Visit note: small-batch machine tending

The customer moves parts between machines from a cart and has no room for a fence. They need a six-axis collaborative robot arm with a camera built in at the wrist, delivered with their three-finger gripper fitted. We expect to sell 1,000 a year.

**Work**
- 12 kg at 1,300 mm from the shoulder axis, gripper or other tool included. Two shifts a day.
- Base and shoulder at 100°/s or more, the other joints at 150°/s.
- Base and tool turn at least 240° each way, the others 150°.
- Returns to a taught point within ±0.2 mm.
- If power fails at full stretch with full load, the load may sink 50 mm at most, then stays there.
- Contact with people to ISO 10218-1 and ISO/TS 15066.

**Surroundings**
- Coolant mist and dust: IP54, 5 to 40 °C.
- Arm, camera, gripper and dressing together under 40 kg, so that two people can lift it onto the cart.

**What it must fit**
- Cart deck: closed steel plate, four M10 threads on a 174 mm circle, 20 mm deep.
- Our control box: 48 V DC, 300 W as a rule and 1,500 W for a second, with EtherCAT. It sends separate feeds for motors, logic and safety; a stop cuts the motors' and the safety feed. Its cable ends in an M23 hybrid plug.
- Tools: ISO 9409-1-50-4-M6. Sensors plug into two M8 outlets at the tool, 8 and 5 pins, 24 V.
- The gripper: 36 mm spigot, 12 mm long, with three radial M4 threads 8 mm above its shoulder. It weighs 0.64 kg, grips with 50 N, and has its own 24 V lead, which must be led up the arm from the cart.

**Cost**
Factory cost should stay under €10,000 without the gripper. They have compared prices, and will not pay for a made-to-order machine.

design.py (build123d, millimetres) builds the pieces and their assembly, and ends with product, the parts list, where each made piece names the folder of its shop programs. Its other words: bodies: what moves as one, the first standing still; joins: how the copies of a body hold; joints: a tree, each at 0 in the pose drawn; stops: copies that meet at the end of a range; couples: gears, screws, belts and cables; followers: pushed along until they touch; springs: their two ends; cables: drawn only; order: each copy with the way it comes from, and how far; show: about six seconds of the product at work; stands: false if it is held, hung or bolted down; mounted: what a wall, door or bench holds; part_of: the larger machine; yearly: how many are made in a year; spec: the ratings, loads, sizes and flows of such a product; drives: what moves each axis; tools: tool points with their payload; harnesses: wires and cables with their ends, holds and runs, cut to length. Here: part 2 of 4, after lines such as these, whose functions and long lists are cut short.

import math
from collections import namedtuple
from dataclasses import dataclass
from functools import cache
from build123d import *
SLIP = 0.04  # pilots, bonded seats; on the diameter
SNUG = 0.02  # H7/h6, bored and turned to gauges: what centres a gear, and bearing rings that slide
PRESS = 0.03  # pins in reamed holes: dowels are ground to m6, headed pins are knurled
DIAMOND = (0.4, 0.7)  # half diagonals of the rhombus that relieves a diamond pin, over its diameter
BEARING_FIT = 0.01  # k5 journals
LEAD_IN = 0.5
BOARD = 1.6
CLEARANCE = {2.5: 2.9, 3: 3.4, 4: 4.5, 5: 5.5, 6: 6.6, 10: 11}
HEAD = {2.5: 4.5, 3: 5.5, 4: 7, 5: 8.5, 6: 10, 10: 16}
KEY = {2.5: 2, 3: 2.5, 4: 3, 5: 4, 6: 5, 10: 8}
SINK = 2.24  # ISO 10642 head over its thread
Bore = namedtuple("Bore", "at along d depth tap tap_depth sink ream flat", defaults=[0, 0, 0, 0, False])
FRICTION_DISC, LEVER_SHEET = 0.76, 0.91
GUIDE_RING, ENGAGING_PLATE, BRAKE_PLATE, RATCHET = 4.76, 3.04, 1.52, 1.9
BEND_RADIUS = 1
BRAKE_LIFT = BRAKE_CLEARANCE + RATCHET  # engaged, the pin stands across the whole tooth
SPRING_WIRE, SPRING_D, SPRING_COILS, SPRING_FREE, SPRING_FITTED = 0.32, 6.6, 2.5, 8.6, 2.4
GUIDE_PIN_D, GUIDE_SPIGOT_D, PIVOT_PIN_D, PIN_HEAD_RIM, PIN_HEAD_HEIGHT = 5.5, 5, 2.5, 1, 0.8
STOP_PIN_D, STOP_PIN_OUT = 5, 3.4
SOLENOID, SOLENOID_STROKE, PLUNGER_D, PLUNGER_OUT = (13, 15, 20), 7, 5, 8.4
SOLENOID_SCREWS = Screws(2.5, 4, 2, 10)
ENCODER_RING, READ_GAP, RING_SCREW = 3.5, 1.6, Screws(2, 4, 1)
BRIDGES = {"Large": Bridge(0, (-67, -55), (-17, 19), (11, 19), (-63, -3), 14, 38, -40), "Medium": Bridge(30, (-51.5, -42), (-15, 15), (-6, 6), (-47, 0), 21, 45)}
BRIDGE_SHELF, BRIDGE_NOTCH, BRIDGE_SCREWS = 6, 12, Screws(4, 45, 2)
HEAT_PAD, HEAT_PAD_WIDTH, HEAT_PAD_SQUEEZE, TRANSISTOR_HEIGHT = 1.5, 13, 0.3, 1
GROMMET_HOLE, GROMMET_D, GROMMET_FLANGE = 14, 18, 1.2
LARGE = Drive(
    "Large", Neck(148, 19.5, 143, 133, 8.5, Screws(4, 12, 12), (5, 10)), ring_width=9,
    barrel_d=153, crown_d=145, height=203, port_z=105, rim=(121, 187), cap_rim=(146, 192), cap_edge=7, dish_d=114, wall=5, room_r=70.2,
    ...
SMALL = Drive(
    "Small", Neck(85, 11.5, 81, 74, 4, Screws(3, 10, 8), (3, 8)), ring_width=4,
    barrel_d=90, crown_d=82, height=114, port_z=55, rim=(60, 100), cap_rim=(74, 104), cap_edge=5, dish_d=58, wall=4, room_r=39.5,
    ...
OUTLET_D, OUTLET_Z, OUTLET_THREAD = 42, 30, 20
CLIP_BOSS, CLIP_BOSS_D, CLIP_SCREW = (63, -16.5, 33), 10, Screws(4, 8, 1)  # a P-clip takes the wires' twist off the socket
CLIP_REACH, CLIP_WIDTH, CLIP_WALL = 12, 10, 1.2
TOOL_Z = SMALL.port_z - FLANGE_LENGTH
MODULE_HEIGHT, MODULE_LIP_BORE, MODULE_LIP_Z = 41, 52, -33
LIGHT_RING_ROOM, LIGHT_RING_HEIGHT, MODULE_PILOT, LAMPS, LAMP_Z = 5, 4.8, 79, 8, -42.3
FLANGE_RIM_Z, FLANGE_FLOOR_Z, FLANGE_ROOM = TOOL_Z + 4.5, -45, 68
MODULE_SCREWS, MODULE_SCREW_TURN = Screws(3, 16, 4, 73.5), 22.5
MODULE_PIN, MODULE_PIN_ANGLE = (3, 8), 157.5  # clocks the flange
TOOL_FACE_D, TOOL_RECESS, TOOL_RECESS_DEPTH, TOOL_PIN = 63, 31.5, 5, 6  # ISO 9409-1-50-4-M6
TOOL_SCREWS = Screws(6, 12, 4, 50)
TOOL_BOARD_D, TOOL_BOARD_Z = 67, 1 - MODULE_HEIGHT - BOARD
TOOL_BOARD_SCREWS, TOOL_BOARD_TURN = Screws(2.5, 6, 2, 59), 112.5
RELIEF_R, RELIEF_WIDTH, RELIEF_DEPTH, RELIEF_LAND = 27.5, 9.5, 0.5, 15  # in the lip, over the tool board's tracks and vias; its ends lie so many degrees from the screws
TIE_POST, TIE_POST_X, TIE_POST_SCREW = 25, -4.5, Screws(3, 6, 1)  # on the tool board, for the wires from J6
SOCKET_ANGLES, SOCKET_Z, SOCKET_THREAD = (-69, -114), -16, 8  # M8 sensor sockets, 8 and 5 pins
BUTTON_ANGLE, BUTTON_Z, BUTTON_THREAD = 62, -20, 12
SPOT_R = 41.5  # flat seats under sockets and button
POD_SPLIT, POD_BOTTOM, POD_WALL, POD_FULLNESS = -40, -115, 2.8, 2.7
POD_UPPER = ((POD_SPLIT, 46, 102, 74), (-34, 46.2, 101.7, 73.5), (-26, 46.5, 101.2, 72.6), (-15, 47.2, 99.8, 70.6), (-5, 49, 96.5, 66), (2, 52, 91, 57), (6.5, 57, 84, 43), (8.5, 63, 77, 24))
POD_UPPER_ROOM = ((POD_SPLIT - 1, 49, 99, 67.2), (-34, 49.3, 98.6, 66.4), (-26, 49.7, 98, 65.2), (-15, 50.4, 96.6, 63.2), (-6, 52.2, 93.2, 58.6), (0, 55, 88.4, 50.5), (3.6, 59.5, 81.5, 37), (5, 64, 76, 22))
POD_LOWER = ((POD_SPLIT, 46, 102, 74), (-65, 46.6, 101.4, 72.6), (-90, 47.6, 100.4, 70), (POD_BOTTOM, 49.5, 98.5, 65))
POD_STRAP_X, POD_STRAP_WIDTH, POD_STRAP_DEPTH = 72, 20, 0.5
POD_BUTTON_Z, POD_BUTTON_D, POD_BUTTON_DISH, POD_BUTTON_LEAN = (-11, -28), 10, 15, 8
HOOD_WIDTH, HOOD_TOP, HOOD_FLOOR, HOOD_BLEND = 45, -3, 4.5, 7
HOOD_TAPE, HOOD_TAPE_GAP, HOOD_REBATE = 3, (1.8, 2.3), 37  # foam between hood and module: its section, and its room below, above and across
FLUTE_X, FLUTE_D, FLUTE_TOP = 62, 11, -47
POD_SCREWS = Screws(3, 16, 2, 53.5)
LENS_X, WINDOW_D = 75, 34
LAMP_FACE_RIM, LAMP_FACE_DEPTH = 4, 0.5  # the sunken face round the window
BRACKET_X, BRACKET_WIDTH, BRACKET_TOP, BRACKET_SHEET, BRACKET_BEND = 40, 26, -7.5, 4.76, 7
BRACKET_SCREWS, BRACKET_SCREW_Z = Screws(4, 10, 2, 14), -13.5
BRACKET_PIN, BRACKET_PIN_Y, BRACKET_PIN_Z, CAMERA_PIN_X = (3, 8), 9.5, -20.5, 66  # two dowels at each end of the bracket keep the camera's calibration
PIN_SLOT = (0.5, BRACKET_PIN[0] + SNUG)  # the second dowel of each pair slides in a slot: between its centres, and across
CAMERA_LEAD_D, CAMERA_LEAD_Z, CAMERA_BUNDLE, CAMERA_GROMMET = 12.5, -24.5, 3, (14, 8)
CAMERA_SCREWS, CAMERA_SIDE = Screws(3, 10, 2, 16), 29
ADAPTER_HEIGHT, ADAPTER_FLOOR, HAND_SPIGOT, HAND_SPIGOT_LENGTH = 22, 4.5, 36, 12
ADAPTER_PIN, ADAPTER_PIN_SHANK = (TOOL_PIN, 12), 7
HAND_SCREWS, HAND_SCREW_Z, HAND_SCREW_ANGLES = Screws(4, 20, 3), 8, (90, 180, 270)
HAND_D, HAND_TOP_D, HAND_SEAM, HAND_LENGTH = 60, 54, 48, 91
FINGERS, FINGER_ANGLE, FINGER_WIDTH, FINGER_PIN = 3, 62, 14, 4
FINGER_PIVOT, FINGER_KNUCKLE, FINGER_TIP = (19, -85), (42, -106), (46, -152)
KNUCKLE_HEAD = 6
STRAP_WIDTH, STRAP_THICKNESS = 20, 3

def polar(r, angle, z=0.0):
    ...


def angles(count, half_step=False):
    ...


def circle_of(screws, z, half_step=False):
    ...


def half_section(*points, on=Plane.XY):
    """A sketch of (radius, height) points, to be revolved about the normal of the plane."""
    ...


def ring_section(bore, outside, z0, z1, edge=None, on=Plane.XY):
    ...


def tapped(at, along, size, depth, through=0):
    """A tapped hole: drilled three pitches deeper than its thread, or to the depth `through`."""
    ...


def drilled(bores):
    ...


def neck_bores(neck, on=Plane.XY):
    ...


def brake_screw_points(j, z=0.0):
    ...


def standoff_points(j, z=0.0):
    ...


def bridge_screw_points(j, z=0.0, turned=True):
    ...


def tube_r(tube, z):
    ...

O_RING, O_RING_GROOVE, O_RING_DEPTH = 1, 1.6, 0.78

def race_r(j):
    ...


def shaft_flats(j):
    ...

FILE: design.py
# ---------------------------------------------------------------- brake; x points at the solenoid
# Without current the springs lift the stop pin into the ratchet's path. Only the light ratchet stops dead, with 0.25 J at most;
# the motor slips on between the friction discs, dry linings on ground steel at 0.35. After running in, the shim sets each clutch to 4.4, 2.3 or 0.78 N m, within 5%.
# That is 532, 232 and 79 N m at the joints: 1.8 times what weight and payload ask of J2 and J3 with no help from the gear's friction,
# and under the gears' momentary limits of 686, 284 and 110 N m.
# Released, the springs push with 4.3 N, which is 1.9 N at the plunger. The drive unloads the pin before the solenoid pushes it clear.
GUIDE_PINS, GUIDE_HOLE, RATCHET_TEETH, EAR_WIDTH, EAR_HEIGHT, SIDE_PLAY = 4, 5.7, 4, 7, 15, 0.4
HORN_WIDTH, HORN_HEIGHT, TIE_DROP = 5, 28, 3.5  # the horn on an ear, and how far under its end the wires are tied
CUT_PLAY = 0.2  # laser-cut bores on the shaft
CLUTCH_ROOM = 0.7  # from the friction discs to what stands still round them


def guide_points(j, z=0.0):
    return [polar(j.guide_r, a, z) for a in angles(GUIDE_PINS, True)]


def stop_pin_point(j, z=0.0):
    return polar(j.ratchet_r - 0.7, 180, z)


def ratchet_outline(j):
    root = j.clutch_r + 0.3
    with BuildSketch() as outline:
        Circle(root)
        with PolarLocations(0, RATCHET_TEETH, start_angle=j.brake_angle + 45):
            Polygon((root - 2, -4), (j.ratchet_r - 0.2, -2), (j.ratchet_r - 0.2, 2), (root - 2, 4), align=None)
        Circle((j.seat_d + CUT_PLAY) / 2, mode=Mode.SUBTRACT)
    return outline.sketch


@cache
def make_ratchet(j):
    """Free on the shaft, and clamped between the linings of the friction discs; both faces are ground, and stay dry."""
    with BuildPart() as ratchet:
        extrude(ratchet_outline(j), RATCHET)
    return ratchet.part


def friction_disc_outline(j):
    with BuildSketch() as outline:
        Circle(j.clutch_r)
        with BuildSketch(mode=Mode.SUBTRACT):
            Circle((j.seat_d + CUT_PLAY) / 2)
            Rectangle(shaft_flats(j) + CUT_PLAY, 2 * j.seat_d, mode=Mode.INTERSECT)
    return outline.sketch


@cache
def make_friction_disc(j):
    """Driven by the shaft's two flats; its lining is bonded on."""
    with BuildPart() as disc:
        extrude(friction_disc_outline(j), FRICTION_DISC)
    return disc.part


def lugged_disc(j, r):
    """A disc with a lug for each of the brake's screws."""
    lug, reach, first = j.mounts.size + 1.2, j.mounts.circle / 2, j.post_angles[0] + j.mount_turn
    with BuildSketch(mode=Mode.PRIVATE) as outline:
        Circle(r)
        with PolarLocations(0, j.mounts.count, start_angle=first):
            Polygon((r - 4, -lug - 2), (reach, -lug), (reach, lug), (r - 4, lug + 2), align=None)
        with Locations(brake_screw_points(j)):
            Circle(lug)
    return outline.sketch


def guide_ring_outline(j):
    with BuildSketch() as outline:
        add(lugged_disc(j, j.disc_r))
        Circle(j.clutch_r + CLUTCH_ROOM, mode=Mode.SUBTRACT)
    return outline.sketch


def guide_ring_bores(j):
    pins = [Bore(p, Vector(0, 0, -1), GUIDE_SPIGOT_D - 0.2, GUIDE_RING + 1, ream=GUIDE_SPIGOT_D) for p in guide_points(j, GUIDE_RING)]
    return pins + [Bore(p, Vector(0, 0, -1), CLEARANCE[j.mounts.size], GUIDE_RING + 1) for p in brake_screw_points(j, GUIDE_RING)]


@cache
def make_guide_ring(j):
    """Holds the guide pins, and takes the brake's torque into the housing."""
    with BuildPart() as ring:
        extrude(guide_ring_outline(j), GUIDE_RING)
        add(drilled(guide_ring_bores(j)), mode=Mode.SUBTRACT)
    return ring.part


def engaging_plate_bores(j):
    guides = [Bore(p, Vector(0, 0, -1), GUIDE_HOLE, ENGAGING_PLATE + 1) for p in guide_points(j, ENGAGING_PLATE)]
    return guides + [Bore(stop_pin_point(j, ENGAGING_PLATE), Vector(0, 0, -1), STOP_PIN_D - 0.2, ENGAGING_PLATE + 1, ream=STOP_PIN_D)]


def engaging_plate_outline(j):
    with BuildSketch() as outline:
        Circle(j.engaging_r)
        Circle(j.clutch_r + CLUTCH_ROOM, mode=Mode.SUBTRACT)
    return outline.sketch


@cache
def make_engaging_plate(j):
    with BuildPart() as plate:
        extrude(engaging_plate_outline(j), ENGAGING_PLATE)
        add(drilled(engaging_plate_bores(j)), mode=Mode.SUBTRACT)
    return plate.part


Flange = namedtuple("Flange", "at out outline")  # a 90 degree bend starts at `at`; the outline has x along the bend and y away from it


def folded(flange, thickness, radius, way=1):
    """The bend and the leg of a flange on a sheet that lies on z = 0; way is 1 for up and -1 for down."""
    at, out, up = Vector(*flange.at), Vector(*flange.out), Vector(0, 0, way)
    along, centre = out.cross(Vector(0, 0, 1)), at + Vector(0, 0, thickness / 2) + up * (radius + thickness / 2)
    root = flange.outline.edges().filter_by(Axis.X).sort_by(Axis.Y)[0].bounding_box()
    edge = [centre - up * r + along * x for r, x in ((radius, root.min.X), (radius, root.max.X), (radius + thickness, root.max.X), (radius + thickness, root.min.X))]
    bend = Solid.revolve(Face(Wire.make_polygon(edge)), 90, Axis(centre, along * way))
    face = Plane(centre + out * radius, along, along.cross(up)) * flange.outline.face()
    return [bend, Solid.extrude(face, out * thickness)]


def lever_half(j):
    return j.engaging_r - 0.6


def preload_flanges(j):
    """Two ears for the lever's pivots, and the tab that holds the solenoid. The arm's wires are tied to a post at the port, or to a horn on the ear there."""
    start = j.deck_z + BRAKE_PLATE + BEND_RADIUS
    with BuildSketch() as ear:
        Rectangle(EAR_WIDTH, j.deck_z + EAR_HEIGHT - start, align=(Align.CENTER, Align.MIN))
        fillet(ear.vertices().group_by(Axis.Y)[-1], 2)
    with BuildSketch() as horned:
        add(ear.sketch)
        with Locations((-EAR_WIDTH / 2, 0)):
            Rectangle(HORN_WIDTH, j.deck_z + HORN_HEIGHT - start, align=Align.MIN)
        fillet(horned.vertices().group_by(Axis.Y)[-1], 2)
    with BuildSketch() as tab:
        Rectangle(SOLENOID[1], j.solenoid_z + SOLENOID[2] - 1 - start, align=(Align.CENTER, Align.MIN))
        fillet(tab.vertices().group_by(Axis.Y)[-1], 2)
        with Locations([(0, z - start) for z in solenoid_screw_z(j)]):
            Circle(CLEARANCE[SOLENOID_SCREWS.size] / 2, mode=Mode.SUBTRACT)
    y, port = lever_half(j) + SIDE_PLAY - BEND_RADIUS, polar(1, -j.brake_angle)
    ears = ((1, ear.sketch), (-1, ear.sketch if j is LARGE else horned.sketch))
    flanges = [Flange((j.pivot_x, side * y), (0, side), outline) for side, outline in ears] + [Flange((j.plunger_x + SOLENOID[0] / 2 - BEND_RADIUS, 0), (1, 0), tab.sketch)]
    return flanges + [Flange(port * (notch_r(j) + 3), port, ear.sketch)] * (j is LARGE)


def solenoid_screw_z(j):
    return [j.solenoid_z + SOLENOID[2] / 2 + side * SOLENOID_SCREWS.circle / 2 for side in (-1, 1)]


def preload_outline(j):
    ear, _, tab, *posts = preload_flanges(j)
    with BuildSketch() as outline:
        add(lugged_disc(j, j.disc_r + 1.5))
        with Locations(brake_screw_points(j)):
            Circle(CLEARANCE[j.mounts.size] / 2, mode=Mode.SUBTRACT)
        with Locations([(j.pivot_x, side * (ear.at[1] + 9.2)) for side in (1, -1)]):
            Rectangle(EAR_WIDTH + 3.4, 20, mode=Mode.SUBTRACT)
        with Locations((j.pivot_x, 0)):
            Rectangle(EAR_WIDTH, 2 * ear.at[1])
        Rectangle(tab.at[0], SOLENOID[1], align=(Align.MIN, Align.CENTER))
        for post in posts:
            with PolarLocations(0, 1, start_angle=-j.brake_angle):
                Rectangle(post.at.length, EAR_WIDTH, align=(Align.MIN, Align.CENTER))
        Circle(j.engaging_r + 0.4, mode=Mode.SUBTRACT)
    return outline.sketch


def preload_bores(j):
    y = lever_half(j) + SIDE_PLAY + BRAKE_PLATE
    return [Bore(Vector(j.pivot_x, side * y, j.pivot_z - j.deck_z), Vector(0, -side, 0), PIVOT_PIN_D - 0.2, BRAKE_PLATE + 1, ream=PIVOT_PIN_D) for side in (1, -1)]


@cache
def make_preload_plate(j):
    """Carries the lever and the solenoid, which hold the brake's springs loaded."""
    with BuildPart() as plate:
        extrude(preload_outline(j), BRAKE_PLATE)
        for flange in preload_flanges(j):
            add(folded(flange, BRAKE_PLATE, BEND_RADIUS))
        add(drilled(preload_bores(j)), mode=Mode.SUBTRACT)
    return plate.part


def lever_cheek_end(j):
    return round(0.45 * j.engaging_r)


def lever_flanges(j):
    """Two cheeks, each with the pivot's eye and a nose that bears on the engaging plate."""
    start, flanges = j.lever_z - BEND_RADIUS, []
    eye, nose = start - j.pivot_z, start - j.engaging_z - ENGAGING_PLATE
    for side in (1, -1):
        with BuildSketch() as cheek:
            line = [(j.pivot_x - 3, 0), (j.pivot_x - 3, eye + 1.5), (j.pivot_x - 2, eye + 2.6), (j.pivot_x + 2, eye + 2.6), (j.pivot_x + 5, nose - 1.3),
                    (-8, nose - 1.3), (-0.5, nose), (0.5, nose), (2.5, nose - 0.8), (lever_cheek_end(j), nose - 0.8), (lever_cheek_end(j), 0)]
            Polygon(*[(side * x, y) for x, y in line[::-side]], align=None)
            with Locations((side * j.pivot_x, eye)):
                Circle((PIVOT_PIN_D + 0.3) / 2, mode=Mode.SUBTRACT)
        flanges.append(Flange((0, side * (lever_half(j) - LEVER_SHEET - BEND_RADIUS)), (0, side), cheek.sketch))
    return flanges


def lever_outline(j):
    y, knee = lever_half(j) - LEVER_SHEET - BEND_RADIUS, polar(j.engaging_r + 3, 38)
    half = [(j.plunger_x + 3, 4), (knee.X, knee.Y), (lever_cheek_end(j) + 2, y - 1), (lever_cheek_end(j), y - 1), (lever_cheek_end(j), y), (j.pivot_x - 3, y)]
    with BuildSketch() as outline:
        Polygon(*half, *[(x, -y) for x, y in half[::-1]], align=None)
        with Locations((0, 0), (1, 0)):  # the lever draws back as it tips
            Circle(j.ratchet_r + 1, mode=Mode.SUBTRACT)
        Rectangle(2 * j.disc_r, 2 * j.ratchet_r + 2, align=(Align.MAX, Align.CENTER), mode=Mode.SUBTRACT)
    return outline.sketch


@cache
def make_brake_lever(j):
    with BuildPart() as lever:
        extrude(lever_outline(j), LEVER_SHEET)
        for flange in lever_flanges(j):
            add(folded(flange, LEVER_SHEET, BEND_RADIUS, -1))
    return lever.part


def pin_profile(d, length):
    """A headed pin that is pressed in up to its head."""
    r, head = (d + PRESS) / 2, d / 2 + PIN_HEAD_RIM
    return [(0, -length), (r - 0.2, -length), (r, 0.2 - length), (r, 0), (head, 0), (head, PIN_HEAD_HEIGHT), (0, PIN_HEAD_HEIGHT)]


def headed_pin(profile):
    with BuildPart() as pin:
        revolve(half_section(*profile), Axis.Z)
    return pin.part


GUIDE_PIN_BODY, GUIDE_SPIGOT = SPRING_FITTED + ENGAGING_PLATE + BRAKE_LIFT, GUIDE_RING - 0.1
STOP_PIN_LENGTH, PIVOT_PIN_LENGTH = ENGAGING_PLATE + STOP_PIN_OUT, 3.4


def guide_pin_profile():
    """The shoulder on the guide ring sets the head's height, and so the brake's lift; the spigot is knurled."""
    spigot, r, head, end = (GUIDE_SPIGOT_D + PRESS) / 2, GUIDE_PIN_D / 2, GUIDE_PIN_D / 2 + PIN_HEAD_RIM, -GUIDE_PIN_BODY - GUIDE_SPIGOT
    return [(0, end), (spigot - 0.3, end), (spigot, end + 0.3), (spigot, -GUIDE_PIN_BODY), (r, -GUIDE_PIN_BODY), (r, 0), (head, 0), (head, PIN_HEAD_HEIGHT), (0, PIN_HEAD_HEIGHT)]


@cache
def make_guide_pin():
    return headed_pin(guide_pin_profile())


@cache
def make_stop_pin():
    """Hardened and ground; its head lies under the engaging plate, and sets how far it stands out."""
    return headed_pin(pin_profile(STOP_PIN_D, STOP_PIN_LENGTH))


@cache
def make_pivot_pin():
    """Knurled where it sits in the ear."""
    return headed_pin(pin_profile(PIVOT_PIN_D, PIVOT_PIN_LENGTH))


@cache
def make_brake_spring():
    """The room that the coil takes with the brake released."""
    with BuildPart() as spring:
        revolve(ring_section(SPRING_D - 2 * SPRING_WIRE, SPRING_D, 0, SPRING_FITTED), Axis.Z)
    return spring.part


# ---------------------------------------------------------------- boards
def notch_r(j):
    return j.stator_d / 2 - 4


def pillar_notch(j):
    return 2.5 * j.posts.size + 1


def joint_board_outline(j, hole):
    """Round, with a hole in the middle, and notches for the arm's cables, the solenoid, the motor's leads and the cap's pillars."""
    notches = [(0, notch_r(j), j.tube_bore + 2), (j.brake_angle, j.plunger_x - SOLENOID[0] / 2 - 1, SOLENOID[1] + 2), (j.lead_angle, notch_r(j), 17)]
    with BuildSketch() as outline:
        Circle(j.board_r)
        Circle(hole / 2, mode=Mode.SUBTRACT)
        for angle, r, width in notches:
            with PolarLocations(r + 20, 1, start_angle=angle):
                RectangleRounded(40, width, 1.5, mode=Mode.SUBTRACT)
        with PolarLocations(j.posts.circle / 2 + 10, j.posts.count, start_angle=j.post_angles[0]):
            SlotCenterToCenter(20, pillar_notch(j), mode=Mode.SUBTRACT)
        with Locations(standoff_points(j)):
            Circle(j.mounts.size / 2 + 0.15, mode=Mode.SUBTRACT)
    return outline.sketch


def drive_board_outline(j):
    with BuildSketch() as outline:
        add(joint_board_outline(j, GROMMET_HOLE))
        if j.name in BRIDGES:
            with Locations(bridge_screw_points(j)):
                Circle(BRIDGE_SCREWS.size / 2 + 0.15, mode=Mode.SUBTRACT)
    return outline.sketch


def encoder_board_outline(j):
    with BuildSketch() as outline:
        add(joint_board_outline(j, j.tube_d + 3))
        if j.name in BRIDGES:
            b = BRIDGES[j.name]
            with Locations(Rot(0, 0, b.turn) * Pos(b.leg[1] + 1, sum(b.sides) / 2)):
                RectangleRounded(40, b.gap, 1.5, align=(Align.MAX, Align.CENTER), mode=Mode.SUBTRACT)
    return outline.sketch


@cache
def make_drive_board(j):
    with BuildPart() as board:
        extrude(drive_board_outline(j), BOARD)
    return board.part


@cache
def make_encoder_board(j):
    with BuildPart() as board:
        extrude(encoder_board_outline(j), BOARD)
    return board.part


# ---------------------------------------------------------------- heat bridge
def bridge_width(j):
    low, high = BRIDGES[j.name].sides
    return high - low


def shelf_z(j):
    return j.driver_z - TRANSISTOR_HEIGHT - HEAT_PAD + HEAT_PAD_SQUEEZE


def heat_bridge_section(j):
    (back, front), nose, top = BRIDGES[j.name].leg, BRIDGES[j.name].nose, shelf_z(j)
    shelf = [(front, top - BRIDGE_SHELF), (nose, top - BRIDGE_SHELF), (nose, top), (front, top)] if nose else []
    return [(back, j.ledge_z), (front, j.ledge_z), *shelf, (front, j.driver_z), (back, j.driver_z)]


def heat_bridge_bores(j):
    return [Bore(p, Vector(0, 0, 1), CLEARANCE[BRIDGE_SCREWS.size], j.driver_z - j.ledge_z + 1) for p in bridge_screw_points(j, j.ledge_z, turned=False)]


@cache
def make_heat_bridge(j):
    """Stands on the ledge in heat paste, with a notch for the brake's lug. The drive board is screwed down on its leg, which sets the squeeze of a pad on its shelf."""
    b = BRIDGES[j.name]
    with BuildPart() as bridge:
        with BuildSketch(Plane.XZ.offset(-b.sides[1])):
            Polygon(*heat_bridge_section(j), align=None)
        extrude(amount=bridge_width(j))
        with Locations((b.leg[0], b.notch[0], j.ledge_z)):
            Box(b.leg[1] - b.leg[0], b.notch[1] - b.notch[0], BRIDGE_NOTCH, align=Align.MIN, mode=Mode.SUBTRACT)
        add(drilled(heat_bridge_bores(j)), mode=Mode.SUBTRACT)
    return bridge.part


@cache
def make_heat_pad(j):
    """Under the transistors and shunts; drawn as thick as it is before they press it."""
    b = BRIDGES[j.name]
    with BuildPart() as pad:
        with Locations((b.nose, b.sides[0], shelf_z(j))):
            Box(HEAT_PAD_WIDTH, bridge_width(j), HEAT_PAD, align=(Align.MAX, Align.MIN, Align.MIN))
    return pad.part


# ================================================================ bought parts of a joint
def plain_holes(screws, points):
    return drilled([Bore(p, Vector(0, 0, 1), CLEARANCE[screws.size], 40) for p in points])


@cache
def make_flexspline(j):
    """Silk-hat type: a thin toothed tube, a diaphragm and a brim."""
    r, rim, low = j.pitch_d / 2, race_r(j) + 0.2, j.brim_z
    with BuildPart() as hat:
        revolve(half_section((r - 0.6, j.spline_z + 0.4), (r, j.spline_z + 0.4), (r, low + 0.4), (rim, low + 0.4), (rim, low), ((j.gear_d - SNUG) / 2, low),
                             ((j.gear_d - SNUG) / 2, j.plate_z), (rim, j.plate_z), (rim, low + 1), (r - 0.6, low + 1)), Axis.Z)
        add(plain_holes(j.gear_screws, circle_of(j.gear_screws, low, True)), mode=Mode.SUBTRACT)
    return hat.part


def race(j, r):
    """The crossed rollers' V, from below to above."""
    z, half = (j.roller_z + j.brim_z) / 2, j.roller_width / 7
    return [(r, z - half), (r + half, z), (r, z + half)]


@cache
def make_roller_outer_ring(j):
    r = race_r(j) + 0.05
    with BuildPart() as ring:
        revolve(half_section((r, j.roller_z), ((j.gear_d - SNUG) / 2, j.roller_z, 0.3), ((j.gear_d - SNUG) / 2, j.brim_z), (r, j.brim_z), *race(j, r)[::-1]), Axis.Z)
        add(plain_holes(j.gear_screws, circle_of(j.gear_screws, j.roller_z, True)), mode=Mode.SUBTRACT)
    return ring.part


def output_thread_depth(j):
    return j.output_screws.length - (j.roller_z - j.neck.seat) + 1


@cache
def make_roller_inner_ring(j):
    r, bore = race_r(j), j.pitch_d / 2 + 1.5
    with BuildPart() as ring:
        revolve(half_section((bore, j.roller_z), (r, j.roller_z), *race(j, r), (r, j.brim_z - 0.5), (bore, j.brim_z - 0.5)), Axis.Z)
        add(drilled([tapped(p, (0, 0, 1), j.output_screws.size, output_thread_depth(j)) for p in circle_of(j.output_screws, j.roller_z, True)]), mode=Mode.SUBTRACT)
    return ring.part


@cache
def make_circular_spline(j):
    with BuildPart() as ring:
        revolve(ring_section(j.pitch_d + 0.2, j.spline_d, j.spline_z, j.roller_z, 0.3), Axis.Z)
        add(plain_holes(j.output_screws, circle_of(j.output_screws, j.spline_z, True)), mode=Mode.SUBTRACT)
    return ring.part


@cache
def make_wave_generator(j):
    """The cam with its flexible bearing, on the gear's hollow input shaft."""
    journal, cam, low, top = (j.bearing[1] + BEARING_FIT) / 2, j.pitch_d / 2 - 0.7, j.lower_bearing_z, j.iron_z + 4
    with BuildPart() as shaft:
        revolve(half_section((j.input_bore / 2, low), (journal, low, 0.3), (journal, j.spline_z), (journal + 1.5, j.spline_z), (journal + 1.5, j.spline_z + 0.8),
                             (cam, j.spline_z + 0.8), (cam, j.roller_z), (journal + 1.5, j.roller_z), (journal + 1.5, j.upper_bearing_z), (journal, j.upper_bearing_z),
                             (journal, top, LEAD_IN), (j.input_bore / 2, top)), Axis.Z)
    return shaft.part


def ball_track(bearing, play=0.0):
    """Where a bearing's rings meet: a third of the way across, with the balls' bulge."""
    name, bore, outside, width = bearing
    ball = round((outside - bore) / 7, 1)
    r = bore / 2 + ball + play
    return [(r, 0), (r, width / 2 - ball), (r + ball, width / 2 - 0.4 * ball), (r + ball, width / 2 + 0.4 * ball), (r, width / 2 + ball), (r, width)]


@cache
def make_bearing_inner_ring(bearing):
    bore, width = bearing[1] / 2, bearing[3]
    with BuildPart() as ring:
        revolve(half_section((bore, 0, 0.3), *ball_track(bearing), (bore, width, 0.3)), Axis.Z)
    return ring.part


@cache
def make_bearing_outer_ring(bearing):
    outside, width = bearing[2] / 2, bearing[3]
    with BuildPart() as ring:
        revolve(half_section((outside, 0, 0.3), (outside, width, 0.3), *ball_track(bearing, 0.05)[::-1]), Axis.Z)
    return ring.part


@cache
def make_circlip(j):
    """DIN 471, as it sits in its groove; drawn without its eyes"""
    groove, thickness, width = j.circlip
    with BuildPart() as clip:
        revolve(ring_section(groove, groove + 2 * width, 0, thickness), Axis.Z)
        with Locations((0, groove / 2, 0)):
            Box(3, 4 * width, 4 * thickness, mode=Mode.SUBTRACT)
    return clip.part


@cache
def make_retainer(j):
    """A spiral ring, as it sits in its groove: it has no eyes that could touch the wave generator."""
    groove, _, thickness, width = j.retainer
    with BuildPart() as ring:
        revolve(ring_section(groove - 2 * width, groove, 0, thickness), Axis.Z)
        with Locations((0, groove / 2, 0)):
            Box(3, 4 * width, 4 * thickness, mode=Mode.SUBTRACT)
    return ring.part


def encoder_ring_d(j):
    return 2 * j.track_r + 4


@cache
def make_encoder_ring(bore, outside, height):
    """With a radial thread for its set screw."""
    with BuildPart() as ring:
        revolve(ring_section(bore, outside, 0, height), Axis.Z)
        with Locations((-(bore + outside) / 4, 0, height / 2)):
            Cylinder(RING_SCREW.size / 2, (outside - bore) / 2 + 2, rotation=(0, 90, 0), mode=Mode.SUBTRACT)
    return ring.part


@cache
def make_grommet(bundle):
    """Slit, so that it closes round the wires; z = 0 on the board's underside."""
    bore, groove, rim = bundle / 2, GROMMET_HOLE / 2, GROMMET_D / 2
    with BuildPart() as grommet:
        revolve(half_section((bore, -GROMMET_FLANGE, 0.6), (rim, -GROMMET_FLANGE, 0.5), (rim, 0), (groove, 0), (groove, BOARD), (rim, BOARD),
                             (rim, BOARD + GROMMET_FLANGE, 0.5), (bore, BOARD + GROMMET_FLANGE, 0.6)), Axis.Z)
    return grommet.part


@cache
def make_ring(bore, outside, height, edge=None):
    """Plain bought rings; wave washers and wave springs are drawn so too, as high as they sit"""
    with BuildPart() as ring:
        revolve(ring_section(bore, outside, 0, height, edge), Axis.Z)
    return ring.part


@cache
def make_o_ring(r):
    with BuildPart() as ring:
        Torus(r, O_RING / 2)
    return ring.part


@cache
def make_stator(j):
    """Iron stack with its potted end windings."""
    iron, bore, low, top = (j.stator_d - SLIP) / 2, j.rotor_d / 2 + 0.5, j.iron_z - j.winding, j.iron_top + j.winding
    with BuildPart() as stator:
        revolve(half_section((bore + 1.5, low, 1), (iron - 1.5, low, 1), (iron - 1.5, j.iron_z), (iron, j.iron_z), (iron, j.iron_top, 0.3), (iron - 1.5, j.iron_top), (iron - 1.5, top, 1),
                             (bore + 1.5, top, 1), (bore + 1.5, j.iron_top), (bore, j.iron_top), (bore, j.iron_z), (bore + 1.5, j.iron_z)), Axis.Z)
    return stator.part


@cache
def make_solenoid():
    with BuildPart() as frame:
        Box(*SOLENOID, align=(Align.CENTER, Align.CENTER, Align.MIN))
        Cylinder(PLUNGER_D / 2 + 0.03, 3 * SOLENOID[2], mode=Mode.SUBTRACT)
        with Locations([Plane((SOLENOID[0] / 2, 0, z - SMALL.solenoid_z), z_dir=(1, 0, 0)) for z in solenoid_screw_z(SMALL)]):
            Cylinder(SOLENOID_SCREWS.size / 2, 6.4, mode=Mode.SUBTRACT)
    return frame.part


@cache
def make_plunger():
    """Pushed out; its head and its retaining ring end the stroke."""
    ring, r, rim = -SOLENOID_STROKE, PLUNGER_D / 2, PLUNGER_D / 2 + 0.8
    with BuildPart() as plunger:
        revolve(half_section((0, -PLUNGER_OUT), (0.8, -PLUNGER_OUT), (r, ring - 0.5), (rim, ring - 0.5), (rim, ring), (r, ring), (r, SOLENOID[2]),
                             (rim, SOLENOID[2]), (rim, SOLENOID[2] + 0.8), (0, SOLENOID[2] + 0.8)), Axis.Z)
    return plunger.part


def stud(size):
    return 2 * size


def socket_depth(size, length):
    return min(2 * size + 2, length - 1)


@cache
def make_standoff(size, length, across, male=True):
    """Hexagon standoff, female above."""
    with BuildPart() as post:
        with BuildSketch():
            RegularPolygon(across / 2, 6, major_radius=False)
        extrude(amount=length)
        if male:
            Cylinder(size / 2, stud(size), align=(Align.CENTER, Align.CENTER, Align.MAX))
        else:
            Cylinder(size / 2, socket_depth(size, length), align=(Align.CENTER, Align.CENTER, Align.MIN), mode=Mode.SUBTRACT)
        with Locations((0, 0, length)):
            Cylinder(size / 2, socket_depth(size, length), align=(Align.CENTER, Align.CENTER, Align.MAX), mode=Mode.SUBTRACT)
    return post.part


# ---------------------------------------------------------------- standard screws and pins
def with_hexagon_socket(section, key, top, depth):
    with BuildPart() as screw:
        revolve(section, Axis.Z)
        with BuildSketch(Plane.XY.offset(top)):
            RegularPolygon(key / 2, 6, major_radius=False)
        extrude(amount=-depth, mode=Mode.SUBTRACT)
    return screw.part


def shank(size, length):
    return [(0, -length), (size / 2, -length, min(0.12 * size, 0.6))]


@cache
def make_cap_screw(size, length):
    """ISO 4762"""
    return with_hexagon_socket(half_section(*shank(size, length), (size / 2, 0), (HEAD[size] / 2, 0), (HEAD[size] / 2, size, 0.1 * size), (0, size)), KEY[size], size, 0.55 * size)


@cache
def make_countersunk_screw(size, length):
    """ISO 10642"""
    head = SINK * size / 2
    return with_hexagon_socket(half_section(*shank(size, length), (size / 2, size / 2 - head), (head, 0), (0, 0)), KEY[size] - 0.5, 0, 0.44 * size)


@cache
def make_button_screw(size, length):
    """ISO 7380"""
    head, high = 0.94 * size, 0.56 * size
    return with_hexagon_socket(half_section(*shank(size, length), (size / 2, 0), (head, 0), (head, 0.15 * high), (0.75 * head, 0.7 * high), (0.42 * head, high), (0, high)), KEY[size] - 0.5, high, 0.6 * high)


@cache
def make_set_screw(size, length):
    """ISO 4026"""
    return with_hexagon_socket(half_section(*shank(size, length), (size / 2, 0, 0.1 * size), (0, 0)), 0.45 * size, 0, 0.75 * size)


@cache
def make_dowel(d, length):
    """ISO 2338"""
    with BuildPart() as pin:
        revolve(half_section((0, 0), (d / 2, 0, 0.3), (d / 2, length, 0.3), (0, length)), Axis.Z)
    return pin.part


@cache
def make_diamond_pin(d, length, shank=None):
    """Clocks two pieces that a pilot centres. Its round shank is pressed in below z = 0; above, it bears on two lands, and gives way along x, toward the pilot"""
    shank, r, (x, y) = shank or length / 2, (d - SLIP) / 2, (d * share for share in DIAMOND)
    with BuildPart() as pin:
        revolve(half_section((0, -shank), (d / 2, -shank, 0.3), (d / 2, 0), (r, 0), (r, length - shank, 0.3), (0, length - shank)), Axis.Z)
        with BuildSketch():
            Circle(d)
            Polygon((x, 0), (0, y), (-x, 0), (0, -y), mode=Mode.SUBTRACT)
        extrude(amount=length, mode=Mode.SUBTRACT)
    return pin.part


# ================================================================ end module
def module_screw_points(z):
    return [polar(MODULE_SCREWS.circle / 2, a + MODULE_SCREW_TURN, z) for a in angles(MODULE_SCREWS.count)]


def tool_board_points(z):
    return [polar(TOOL_BOARD_SCREWS.circle / 2, a + TOOL_BOARD_TURN, z) for a in angles(TOOL_BOARD_SCREWS.count)]


def relief_arcs():
    """First and last angle; the board bears on its bare rim, and on a land at each screw."""
    pitch = 360 / TOOL_BOARD_SCREWS.count
    return [(a + TOOL_BOARD_TURN + RELIEF_LAND, a + TOOL_BOARD_TURN + pitch - RELIEF_LAND) for a in angles(TOOL_BOARD_SCREWS.count)]


def bracket_screw_points(x):
    return [Vector(x, side * BRACKET_SCREWS.circle / 2, BRACKET_SCREW_Z) for side in (1, -1)]


def bracket_pin_points(x):
    return [Vector(x, side * BRACKET_PIN_Y, BRACKET_PIN_Z) for side in (1, -1)]


def bracket_pin_bore(at, way, fit, depth=BRACKET_PIN[1] / 2 + 1):
    return Bore(at, Vector(way), BRACKET_PIN[0] - 0.2, depth, ream=BRACKET_PIN[0] + fit)


def module_pin_bore(way, fit):
    return Bore(polar(MODULE_SCREWS.circle / 2, MODULE_PIN_ANGLE, PILOT_Z), Vector(0, 0, way), MODULE_PIN[0] - 0.2, MODULE_PIN[1] / 2 + 1, ream=MODULE_PIN[0] + fit)


PANEL_PARTS = [(a, SOCKET_Z, SOCKET_THREAD, 13) for a in SOCKET_ANGLES] + [(BUTTON_ANGLE, BUTTON_Z, BUTTON_THREAD, 15)]
PILOT_Z = 1 - MODULE_HEIGHT


def panel_seats():
    r = SMALL.neck.d / 2
    return [Bore(polar(r, angle, z), polar(-1, angle), spot, r - SPOT_R, flat=True) for angle, z, thread, spot in PANEL_PARTS]


def module_bores():
    bores = [tapped(polar(SPOT_R, angle, z), polar(-1, angle), thread, 12.5, through=14) for angle, z, thread, spot in PANEL_PARTS]
    bores += [tapped(p, (-1, 0, 0), BRACKET_SCREWS.size, 8.5, through=11) for p in bracket_screw_points(BRACKET_X)]
    bores += [bracket_pin_bore(p, (-1, 0, 0), -PRESS) for p in bracket_pin_points(BRACKET_X)]
    bores += [Bore(Vector(BRACKET_X, 0, CAMERA_LEAD_Z), Vector(-1, 0, 0), CAMERA_LEAD_D, 10.5)]
    bores += [tapped(p, (0, 0, 1), MODULE_SCREWS.size, 6.5) for p in module_screw_points(PILOT_Z)]
    bores += [tapped(p, (0, 0, 1), TOOL_BOARD_SCREWS.size, 8, through=9) for p in tool_board_points(PILOT_Z)]
    return bores + [module_pin_bore(1, 0)] + neck_bores(SMALL.neck)


@cache
def module_body_blank():
    neck, r = SMALL.neck, SMALL.neck.d / 2
    with BuildPart() as body:
        revolve(half_section(
            (MODULE_PILOT / 2, -MODULE_HEIGHT, 0.3), (r, -MODULE_HEIGHT, 0.3), (r, 0, 0.3), (neck.outside / 2, 0), (neck.outside / 2, neck.length, 0.3),
            (neck.bore / 2, neck.length, LEAD_IN), (neck.bore / 2, neck.seat), (neck.mouth_r, neck.seat), (neck.mouth_r, MODULE_LIP_Z),
            (MODULE_LIP_BORE / 2, MODULE_LIP_Z, LEAD_IN), (MODULE_LIP_BORE / 2, PILOT_Z, 0.3), (MODULE_PILOT / 2, PILOT_Z)), Axis.Z)
    return body.part

@cache
def make_module_body():
    """Carries the sockets, the button, the tool board and the camera."""
    with BuildPart() as body:
        add(module_body_blank())
        with Locations((BRACKET_X, 0, BRACKET_TOP + 1)):
            Box(10, SMALL.neck.d, MODULE_HEIGHT, align=(Align.MIN, Align.CENTER, Align.MAX), mode=Mode.SUBTRACT)
        with BuildSketch(Plane.XY.offset(PILOT_Z)):
            for first, last in relief_arcs():
                SlotArc(Edge.make_circle(RELIEF_R, start_angle=first, end_angle=last), RELIEF_WIDTH)
        extrude(amount=RELIEF_DEPTH, mode=Mode.SUBTRACT)
        add(drilled(panel_seats() + module_bores()), mode=Mode.SUBTRACT)
    return body.part


def tool_flange_bores():
    up = Vector(0, 0, 1)
    bores = [tapped(p, up, TOOL_SCREWS.size, 9.1, through=10.8) for p in circle_of(TOOL_SCREWS, TOOL_Z, True)]
    bores += [Bore(Vector(TOOL_SCREWS.circle / 2, 0, TOOL_Z), up, TOOL_PIN - 0.2, 7, ream=TOOL_PIN)]
    for p in module_screw_points(FLANGE_RIM_Z):
        bores += [Bore(p, up, CLEARANCE[MODULE_SCREWS.size], PILOT_Z - FLANGE_RIM_Z + 1), Bore(p, up, 6, MODULE_SCREWS.size + 0.2, flat=True)]
    return bores


def lamp_bores():
    return [Bore(polar(MODULE_PILOT / 2, a, LAMP_Z), polar(-1, a), 3, 6.5) for a in angles(LAMPS)]


@cache
def make_tool_flange():
    """ISO 9409-1-50-4-M6; the lamps shine through its collar into the light ring."""
    r, collar, seat = SMALL.neck.d / 2, (MODULE_PILOT - SLIP) / 2, -MODULE_HEIGHT - LIGHT_RING_ROOM
    with BuildPart() as flange:
        revolve(half_section(
            (0, TOOL_Z + TOOL_RECESS_DEPTH), (TOOL_RECESS / 2, TOOL_Z + TOOL_RECESS_DEPTH), (TOOL_RECESS / 2, TOOL_Z, LEAD_IN), (TOOL_FACE_D / 2, TOOL_Z, LEAD_IN),
            (TOOL_FACE_D / 2, FLANGE_RIM_Z), (r, FLANGE_RIM_Z, 1.5), (r, seat, 0.3), (collar, seat), (collar, PILOT_Z, 0.3), (FLANGE_ROOM / 2, PILOT_Z, 0.3),
            (FLANGE_ROOM / 2, FLANGE_FLOOR_Z), (0, FLANGE_FLOOR_Z)), Axis.Z)
        add(drilled(tool_flange_bores() + lamp_bores() + [module_pin_bore(-1, -PRESS)]), mode=Mode.SUBTRACT)
    return flange.part


@cache
def make_light_ring():
    bore, r, draft = MODULE_PILOT / 2 + 0.1, SMALL.neck.d / 2, 0.1
    with BuildPart() as ring:
        revolve(half_section((bore + draft, 0), (r, 0), (r - draft, LIGHT_RING_HEIGHT), (bore, LIGHT_RING_HEIGHT)), Axis.Z)
    return ring.part


def tool_board_outline():
    with BuildSketch() as outline:
        Circle(TOOL_BOARD_D / 2)
        with Locations(tool_board_points(0)):
            Circle(TOOL_BOARD_SCREWS.size / 2 + 0.1, mode=Mode.SUBTRACT)
        with Locations((TIE_POST_X, 0)):
            Circle(TIE_POST_SCREW.size / 2 + 0.1, mode=Mode.SUBTRACT)
    return outline.sketch


@cache
def make_tool_board():
    with BuildPart() as board:
        extrude(tool_board_outline(), BOARD)
    return board.part


@cache
def make_tool_socket():
    """M8 panel socket under its slotted hexagon cap."""
    with BuildPart() as socket:
        with BuildSketch():
            RegularPolygon(5, 6, major_radius=False)
        extrude(amount=5)
        chamfer(socket.edges().group_by(Axis.Z)[-1], 0.6)
        with Locations((0, 0, 5)):
            Box(7, 1, 2, rotation=(0, 0, 40), mode=Mode.SUBTRACT)
        Cylinder(SOCKET_THREAD / 2, 8.5, align=(Align.CENTER, Align.CENTER, Align.MAX))
    return socket.part


@cache
def make_button(d, length):
    r = d / 2
    with BuildPart() as button:
        revolve(half_section((0, -length), (r, -length), (r, 0), (r + 1, 0), (r + 1, 1.6, 0.8), (r - 1.4, 1.6), (r - 1.4, 0.8), (r - 1.8, 0.8), (r - 1.8, 2, 0.4), (0, 2)), Axis.Z)
    return button.part


# ================================================================ camera pod
def pod_sections(rows, inset=0.0):
    """Full ovals, one for each row."""
    faces = []
    for z, x0, x1, width in rows:
        turns = [math.radians(a) for a in angles(24)]
        spread = [(abs(math.cos(t)) ** POD_FULLNESS + abs(math.sin(t)) ** POD_FULLNESS) ** (-1 / POD_FULLNESS) for t in turns]
        points = [Vector((x0 + x1) / 2 - ((x1 - x0) / 2 - inset) * s * math.cos(t), (width / 2 - inset) * s * math.sin(t), z) for t, s in zip(turns, spread)]
        faces.append(Face(Wire([Edge.make_spline(points, periodic=True, parameters=list(range(25)))])))
    return faces


def pod_screw_points(z):
    return [Vector(FLUTE_X, side * POD_SCREWS.circle / 2, z) for side in (1, -1)]


def hood_section(x, width, low, top, lean):
    with BuildSketch(Plane.YZ.offset(x)) as sketch:
        Polygon((-width / 2, low), (width / 2, low), (width / 2 - lean, top), (lean - width / 2, top), align=None)
        fillet(sketch.vertices().group_by(Axis.Y)[-1], width / 4 - 5.5)
    return sketch.sketch


def hood_rebate(z0, z1, gap0, gap1):
    """The room for the foam, inside the lips with which hood and floor reach to the module."""
    r = SMALL.neck.d / 2
    with BuildPart(mode=Mode.PRIVATE) as rebate:
        revolve(half_section((0, z0), (r + gap0, z0), (r + gap1, z1), (0, z1)), Axis.Z)
        with BuildSketch(Plane.YZ):
            Polygon(*[(side * (HOOD_REBATE / 2 + gap - HOOD_TAPE_GAP[0]), z) for side, gap, z in ((-1, gap0, z0), (1, gap0, z0), (1, gap1, z1), (-1, gap1, z1))], align=None)
        extrude(amount=2 * r, both=True, mode=Mode.INTERSECT)
    return rebate.part


@cache
def pod_button_planes():
    """Each button sits in a round dish in the floor of the strap."""
    with BuildPart() as floor:
        loft(pod_sections(POD_UPPER, POD_STRAP_DEPTH))
    hits = [floor.part.find_intersection_points(Axis((POD_STRAP_X, -50, z), (0, 1, 0)))[0] for z in POD_BUTTON_Z]
    out = Vector(0, -1, 0).rotate(Axis.X, -POD_BUTTON_LEAN)
    return [Plane(point - out * 0.8, z_dir=out) for point, normal in hits]


BRACKET_FACE_Z = POD_SPLIT + BRACKET_SHEET


def pod_screw_bores():
    return [tapped(p, (0, 0, 1), POD_SCREWS.size, 7) for p in pod_screw_points(BRACKET_FACE_Z)]


def pod_button_bores():
    seats = [Bore(plane.origin + plane.z_dir * 1.5, -plane.z_dir, POD_BUTTON_DISH, 1.5, flat=True) for plane in pod_button_planes()]
    return seats + [Bore(plane.origin, -plane.z_dir, POD_BUTTON_D, 4) for plane in pod_button_planes()]


@cache
def pod_top_skin():
    with BuildPart() as strap:
        with BuildSketch(Plane.XZ):
            with Locations((POD_STRAP_X, POD_SPLIT + 22.5)):
                SlotOverall(42, POD_STRAP_WIDTH, rotation=90)
            with Locations((POD_STRAP_X, POD_SPLIT + 42)):
                Rectangle(POD_STRAP_WIDTH, 40)
        extrude(amount=50, both=True)
        loft(pod_sections([(z - POD_STRAP_DEPTH * (z > 0), *rest) for z, *rest in POD_UPPER], POD_STRAP_DEPTH), mode=Mode.SUBTRACT)
    with BuildPart() as skin:
        loft(pod_sections(POD_UPPER))
        extrude(hood_section(BRACKET_X - 5, HOOD_WIDTH, POD_SPLIT, HOOD_TOP, 0.8), 21, dir=(1, 0, 0))
        fillet(skin.edges(Select.NEW).filter_by_position(Axis.Z, POD_SPLIT + 1, 0), HOOD_BLEND)
        add(strap.part, mode=Mode.SUBTRACT)
        with Locations((0, 0, POD_SPLIT - 1)):
            Cone(SMALL.neck.d / 2 + 0.2, SMALL.neck.d / 2 + 1.2, MODULE_HEIGHT, align=(Align.CENTER, Align.CENTER, Align.MIN), mode=Mode.SUBTRACT)
        add(hood_rebate(POD_SPLIT, HOOD_TOP, *HOOD_TAPE_GAP), mode=Mode.SUBTRACT)
    return skin.part


@cache
def pod_top_room():
    with BuildPart() as room:
        loft(pod_sections(POD_UPPER_ROOM))
        extrude(hood_section(BRACKET_X - 8, BRACKET_WIDTH + 3.8, POD_SPLIT - 1, BRACKET_TOP + 1, 1.2), 26, dir=(1, 0, 0))
        with BuildSketch(Plane.XY.offset(BRACKET_FACE_Z)):
            with Locations([(p.X, p.Y + math.copysign(5, p.Y)) for p in pod_screw_points(0)]):
                SlotCenterToCenter(10, 7, rotation=90)
        extrude(amount=40, taper=-1.5, mode=Mode.SUBTRACT)
    return room.part


@cache
def make_pod_top():
    """Dome with a sunken strap, and a hood that flows out of it to the module, over the camera's bracket."""
    with BuildPart() as shell:
        add(pod_top_skin())
        add(pod_top_room(), mode=Mode.SUBTRACT)
        add(drilled(pod_screw_bores() + pod_button_bores()), mode=Mode.SUBTRACT)
    return shell.part


def flute_sections(side, grow, top):
    """A groove for the screw's head and the driver, which widens downward."""
    sections = []
    for z in (top, POD_BOTTOM - 1):
        d = FLUTE_D + 2 * grow + 0.03 * (FLUTE_TOP - z)
        with BuildSketch(Plane.XY.offset(z)) as sketch:
            with Locations((FLUTE_X, side * (POD_SCREWS.circle / 2 + 11))):
                SlotCenterToCenter(20, d, rotation=90)
        sections.append(sketch.sketch)
    return sections


def lamp_face():
    nose = POD_LOWER[-1][1:]
    with BuildPart(mode=Mode.PRIVATE) as face:
        loft([pod_sections([(POD_BOTTOM + side * LAMP_FACE_DEPTH, *nose)], LAMP_FACE_RIM + side * LAMP_FACE_DEPTH)[0] for side in (-1, 1)])
    return face.part


@cache
def pod_bottom_skin():
    nose, edge, r, gap = POD_LOWER[-1][1:], 2.5, SMALL.neck.d / 2, HOOD_TAPE_GAP[0]
    with BuildPart() as floor:  # shuts the hood from below
        with BuildSketch(Plane.XY.offset(POD_SPLIT)):
            Rectangle(FLUTE_X - FLUTE_D, HOOD_WIDTH, align=(Align.MIN, Align.CENTER))
            Circle(r + 0.2, mode=Mode.SUBTRACT)
        extrude(amount=-HOOD_FLOOR, taper=1.5)
        add(hood_rebate(POD_SPLIT - HOOD_FLOOR, POD_SPLIT, gap + 0.1, gap), mode=Mode.SUBTRACT)
    with BuildPart() as skin:
        loft(pod_sections([*POD_LOWER[:-1], (POD_BOTTOM + edge, *nose)]))
        add(floor.part)
        loft([pod_sections([(POD_BOTTOM + edge - p.Y, *nose)], edge - p.X)[0] for p in (polar(edge, a) for a in (0, 30, 60, 90))])
        for side in (1, -1):
            loft(flute_sections(side, 0, FLUTE_TOP), mode=Mode.SUBTRACT)
        add(lamp_face(), mode=Mode.SUBTRACT)
        with Locations((LENS_X, 0, POD_BOTTOM)):
            Cone(WINDOW_D / 2 + 0.3, WINDOW_D / 2 - 0.1, 2 * POD_WALL, mode=Mode.SUBTRACT)
        with Locations(pod_screw_points(POD_SPLIT)):
            Cone(CLEARANCE[POD_SCREWS.size] / 2 + 0.15, CLEARANCE[POD_SCREWS.size] / 2, 8, align=(Align.CENTER, Align.CENTER, Align.MAX), mode=Mode.SUBTRACT)
    return skin.part


@cache
def pod_bottom_room():
    with BuildPart() as room:
        loft(pod_sections([(POD_SPLIT + 1, *POD_LOWER[0][1:]), *POD_LOWER[1:]], POD_WALL))
        split(bisect_by=Plane.XY.offset(POD_BOTTOM + POD_WALL), keep=Keep.TOP)
        for side in (1, -1):
            loft(flute_sections(side, POD_WALL - 0.4, FLUTE_TOP + POD_WALL), mode=Mode.SUBTRACT)
        with Locations(pod_screw_points(POD_SPLIT)):
            Cone(3.4, 3.2, POD_SPLIT - FLUTE_TOP - 1, align=(Align.CENTER, Align.CENTER, Align.MAX), mode=Mode.SUBTRACT)
    return room.part


@cache
def make_pod_bottom():
    with BuildPart() as shell:
        add(pod_bottom_skin())
        add(pod_bottom_room(), mode=Mode.SUBTRACT)
    return shell.part


@cache
def make_hood_tape():
    """Stuck on the module and the light ring, all round the bracket; hood and floor press it by 24 to 40%."""
    r, low = SMALL.neck.d / 2, POD_SPLIT - HOOD_FLOOR + 0.2
    with BuildPart() as tape:
        with BuildSketch(Plane.YZ):
            with Locations((0, (low + HOOD_TOP - 0.3) / 2)):
                RectangleRounded(HOOD_REBATE - 0.6, HOOD_TOP - 0.3 - low, HOOD_TAPE + 1)
                RectangleRounded(HOOD_REBATE - 0.6 - 2 * HOOD_TAPE, HOOD_TOP - 0.3 - low - 2 * HOOD_TAPE, 1, mode=Mode.SUBTRACT)
        extrude(amount=2 * r)
        revolve(ring_section(2 * r, 2 * (r + HOOD_TAPE), low - 1, 0), Axis.Z, mode=Mode.INTERSECT)
    return tape.part


def camera_pin_points(z):
    return [Vector(CAMERA_PIN_X, side * BRACKET_PIN_Y, z) for side in (1, -1)]


def camera_screw_points(z):
    return [Vector(LENS_X, side * CAMERA_SCREWS.circle / 2, z) for side in (1, -1)]


def bracket_outline():
    start = BRACKET_X + BRACKET_SHEET + BRACKET_BEND
    with BuildSketch() as outline:
        with Locations((start, 0)):
            Rectangle(LENS_X + 5.5 - start, BRACKET_WIDTH, align=(Align.MIN, Align.CENTER))
        with Locations((FLUTE_X, 0)):
            SlotCenterToCenter(POD_SCREWS.circle, 7.4, rotation=90)
    return outline.sketch


def bracket_flange():
    start = BRACKET_FACE_Z + BRACKET_BEND
    with BuildSketch() as leg:
        Rectangle(BRACKET_WIDTH, BRACKET_TOP - start, align=(Align.CENTER, Align.MIN))
        fillet(leg.vertices().group_by(Axis.Y)[-1], 3)
    return Flange((BRACKET_X + BRACKET_SHEET + BRACKET_BEND, 0), (-1, 0), leg.sketch)


def bracket_pin_seats():
    """In the bracket's frame: the reamed hole, and the slot."""
    return [p - Vector(0, 0, POD_SPLIT) for p in bracket_pin_points(BRACKET_X)]


def bracket_bores():
    hole, slot = (bracket_pin_bore(p, (1, 0, 0), 0, BRACKET_SHEET + 1) for p in bracket_pin_seats())
    leg = [(Vector(BRACKET_X, 0, CAMERA_LEAD_Z), CAMERA_LEAD_D), *((p, CLEARANCE[BRACKET_SCREWS.size]) for p in bracket_screw_points(BRACKET_X))]
    return [*(Bore(p - Vector(0, 0, POD_SPLIT), Vector(1, 0, 0), d, BRACKET_SHEET + 2) for p, d in leg),
            *(Bore(p, Vector(0, 0, 1), CLEARANCE[POD_SCREWS.size], BRACKET_SHEET + 1) for p in pod_screw_points(0) + camera_screw_points(0)),
            hole, slot._replace(ream=0),
            *(bracket_pin_bore(p, (0, 0, 1), -PRESS, BRACKET_SHEET + 1) for p in camera_pin_points(0))]


@cache
def make_camera_bracket():
    """Holds the camera and both shells of the pod. Its dowels bear 40 N m, or 400 N at the pod's nose, but its leg yields at about 140 N pulled outward there, so people lead the arm by the module."""
    with BuildPart() as bracket:
        extrude(bracket_outline(), BRACKET_SHEET)
        add(folded(bracket_flange(), BRACKET_SHEET, BRACKET_BEND))
        add(drilled(bracket_bores()), mode=Mode.SUBTRACT)
        with BuildSketch(Plane(bracket_pin_seats()[1], (0, 1, 0), (1, 0, 0))):
            SlotCenterToCenter(*PIN_SLOT)
        extrude(amount=BRACKET_SHEET, mode=Mode.SUBTRACT)
    return bracket.part


@cache
def make_camera():
    """Board camera with its autofocus lens and ring lamp; it hangs from z = 0."""
    front = POD_BOTTOM + POD_WALL + 3 - POD_SPLIT
    hole, slot = (bracket_pin_bore(p - Vector(LENS_X, 0), (0, 0, -1), 0) for p in camera_pin_points(0))
    with BuildPart() as camera:
        Box(CAMERA_SIDE, CAMERA_SIDE, 42, align=(Align.CENTER, Align.CENTER, Align.MAX))
        fillet(camera.edges().filter_by(Axis.Z), 3)
        revolve(half_section((0, front + 2), (9, front + 2), (10, front), (18, front), (18, front + 5), (12, front + 5), (12, -42), (0, -42)), Axis.Z)
        with Locations([(0, p.Y, 0) for p in camera_screw_points(0)]):
            Cylinder(CAMERA_SCREWS.size / 2, 13, mode=Mode.SUBTRACT)
        add(drilled([hole]), mode=Mode.SUBTRACT)
        with BuildSketch(Plane(slot.at, (0, 1, 0), slot.along)):
            SlotCenterToCenter(*PIN_SLOT)
        extrude(amount=slot.depth, mode=Mode.SUBTRACT)
    return camera.part


@cache
def make_window():
    with BuildPart() as glass:
        Cylinder(WINDOW_D / 2 + 2.5, 1.5, align=(Align.CENTER, Align.CENTER, Align.MIN))
    return glass.part


# ================================================================ hand
def adapter_bores():
    bores = [Bore(Vector(TOOL_SCREWS.circle / 2, 0, ADAPTER_HEIGHT), Vector(0, 0, -1), TOOL_PIN - 0.2, ADAPTER_PIN_SHANK, ream=TOOL_PIN - PRESS)]
    for p in circle_of(TOOL_SCREWS, 0, True):
        bores += [Bore(p, Vector(0, 0, 1), CLEARANCE[TOOL_SCREWS.size], ADAPTER_HEIGHT + 1), Bore(p, Vector(0, 0, 1), 10.5, ADAPTER_HEIGHT - ADAPTER_FLOOR, flat=True)]
    size = HAND_SCREWS.size
    return bores + [Bore(polar(TOOL_FACE_D / 2 - 0.5, a, HAND_SCREW_Z), polar(-1, a), CLEARANCE[size], 14, sink=SINK * size) for a in HAND_SCREW_ANGLES]


@cache
def make_hand_adapter():
    """ISO 9409-1-50-4-M6 above, the hand's spigot below."""
    r, pilot, bore = TOOL_FACE_D / 2, (TOOL_RECESS - SLIP) / 2, (HAND_SPIGOT + SLIP) / 2
    with BuildPart() as adapter:
        revolve(half_section(
            (0, HAND_SPIGOT_LENGTH + 0.5), (bore, HAND_SPIGOT_LENGTH + 0.5), (bore, 0, LEAD_IN), (r, 0, 0.5), (r, ADAPTER_HEIGHT, 1.5),
            (pilot, ADAPTER_HEIGHT), (pilot, ADAPTER_HEIGHT + 3, LEAD_IN), (0, ADAPTER_HEIGHT + 3)), Axis.Z)
        add(drilled(adapter_bores()), mode=Mode.SUBTRACT)
    return adapter.part


FINGER_ANGLES = [FINGER_ANGLE + a for a in angles(FINGERS)]


def finger_axis(angle):
    return Plane(polar(FINGER_PIVOT[0], angle, FINGER_PIVOT[1]), z_dir=polar(1, angle + 90))


@cache
def make_hand_body():
    r = HAND_D / 2
    with BuildPart() as hand:
        revolve(half_section(
            (0, -HAND_LENGTH), (r, -HAND_LENGTH, 2), (r, -HAND_SEAM - 0.5), (r - 0.6, -HAND_SEAM), (r, 0.5 - HAND_SEAM), (HAND_TOP_D / 2, -18), (HAND_TOP_D / 2, 0, 1),
            (HAND_SPIGOT / 2, 0), (HAND_SPIGOT / 2, HAND_SPIGOT_LENGTH, LEAD_IN), (0, HAND_SPIGOT_LENGTH)), Axis.Z)
        with Locations((0, 0, -HAND_LENGTH)):
            with PolarLocations(r, FINGERS, start_angle=FINGER_ANGLE):
                Box(2 * (r - FINGER_PIVOT[0] + 9), FINGER_WIDTH + 0.2, 34, mode=Mode.SUBTRACT)
                Box(6, FINGER_WIDTH + 8, 2 * (HAND_LENGTH - HAND_SEAM) - 2, mode=Mode.SUBTRACT)
        with Locations([finger_axis(a) for a in FINGER_ANGLES]):
            Cylinder(FINGER_PIN / 2 + 0.03, FINGER_WIDTH + 8.4, mode=Mode.SUBTRACT)
        add(drilled([Bore(polar(HAND_SPIGOT / 2, a, HAND_SCREW_Z), polar(-1, a), HAND_SCREWS.size, 8.5) for a in HAND_SCREW_ANGLES]), mode=Mode.SUBTRACT)
        add(drilled([Bore(polar(r, a + 60, -HAND_SEAM - z), polar(-1, a + 60), 3, 2) for a in FINGER_ANGLES for z in (18, 26, 34)]), mode=Mode.SUBTRACT)
    return hand.part


@cache
def make_finger():
    """Knuckle link, slim shank and pad, in the hand's frame."""
    (x0, z0), (x1, z1), (x2, z2) = FINGER_PIVOT, FINGER_KNUCKLE, FINGER_TIP
    with BuildPart() as finger:
        with BuildSketch(Plane.XZ):
            with Locations(((x0 + x1) / 2, (z0 + z1) / 2)):
                SlotCenterToCenter(math.hypot(x1 - x0, z1 - z0), 14, rotation=math.degrees(math.atan2(z1 - z0, x1 - x0)))
        extrude(amount=FINGER_WIDTH / 2, both=True)
        with BuildSketch(Plane.XZ):
            Polygon((x1 - 3, z1), (x1 - 1, z1 - 20), (x2 - 6, z2 + 12), (x2 + 2, z2 + 12), (x1 + 7, z1 - 20), (x1 + 4, z1), align=None)
        extrude(amount=3.5, both=True)
        with BuildSketch(Plane.XZ):
            Polygon((x2 - 8, z2 + 15), (x2 - 1, z2), (x2 + 4, z2 + 1), (x2 + 3, z2 + 15), align=None)
        extrude(amount=5.5, both=True)
        with Locations(finger_axis(0)):
            Cylinder(FINGER_PIN / 2, FINGER_WIDTH + 8)
        with Locations(Plane((x1, 0, z1), z_dir=(0, 1, 0))):
            Cylinder(KNUCKLE_HEAD / 2, FINGER_WIDTH + 1.6)
    return finger.part


# ================================================================ outlet
@cache
def make_base_socket():
    """Hybrid panel socket for power and data; z = 0 on the boss."""
    with BuildPart() as socket:
        with BuildSketch():
            RegularPolygon(15, 6, major_radius=False)
        extrude(amount=7)
        revolve(half_section((0, -12), (OUTLET_THREAD / 2, -12), (OUTLET_THREAD / 2, 0), (11.5, 7), (11.5, 17), (0, 17)), Axis.Z)
    return socket.part


CLIP_EYE = Vector(0, CLIP_REACH, -LARGE.bundle / 2 - CLIP_WALL)


@cache
def make_base_clip():
    """P-clip; its origin is its screw hole, on the boss."""
    with BuildPart() as clip:
        with BuildSketch(Plane.YZ):
            with Locations((-CLIP_WIDTH / 2, 0)):
                Rectangle(CLIP_REACH + CLIP_WIDTH / 2, CLIP_WALL, align=(Align.MIN, Align.MAX))
            with Locations((CLIP_EYE.Y, CLIP_EYE.Z)):
                Circle(LARGE.bundle / 2 + CLIP_WALL)
                Circle(LARGE.bundle / 2, mode=Mode.SUBTRACT)
        extrude(amount=CLIP_WIDTH / 2, both=True)
        Cylinder(CLEARANCE[CLIP_SCREW.size] / 2, 4 * CLIP_WALL, mode=Mode.SUBTRACT)
    return clip.part


@cache
def make_base_plug():
    """The control box's cable ends in this angled plug; x points down."""
    with BuildPart() as plug:
        revolve(half_section((0, 17), (11.5, 17), (11.5, 8), (15, 8, 1), (15, 29, 2), (12, 29), (11, 36), (0, 36)), Axis.Z)
        with BuildLine(Plane.XZ) as way:
            bend = TangentArc((0, 35), (14, 66), tangent=(0, 1))
            Line(bend @ 1, bend @ 1 + (bend % 1) * 10)
        with BuildSketch(Plane.XY.offset(35)):
            Circle(10)
        sweep(path=way.wire())
    return plug.part


# ================================================================ dress conduit
def strap_ring_section(tube, z, grow):
    low, top = z - STRAP_WIDTH / 2, z + STRAP_WIDTH / 2
    return half_section((0, low), (tube_r(tube, low) + grow, low), (tube_r(tube, top) + grow, top), (0, top))
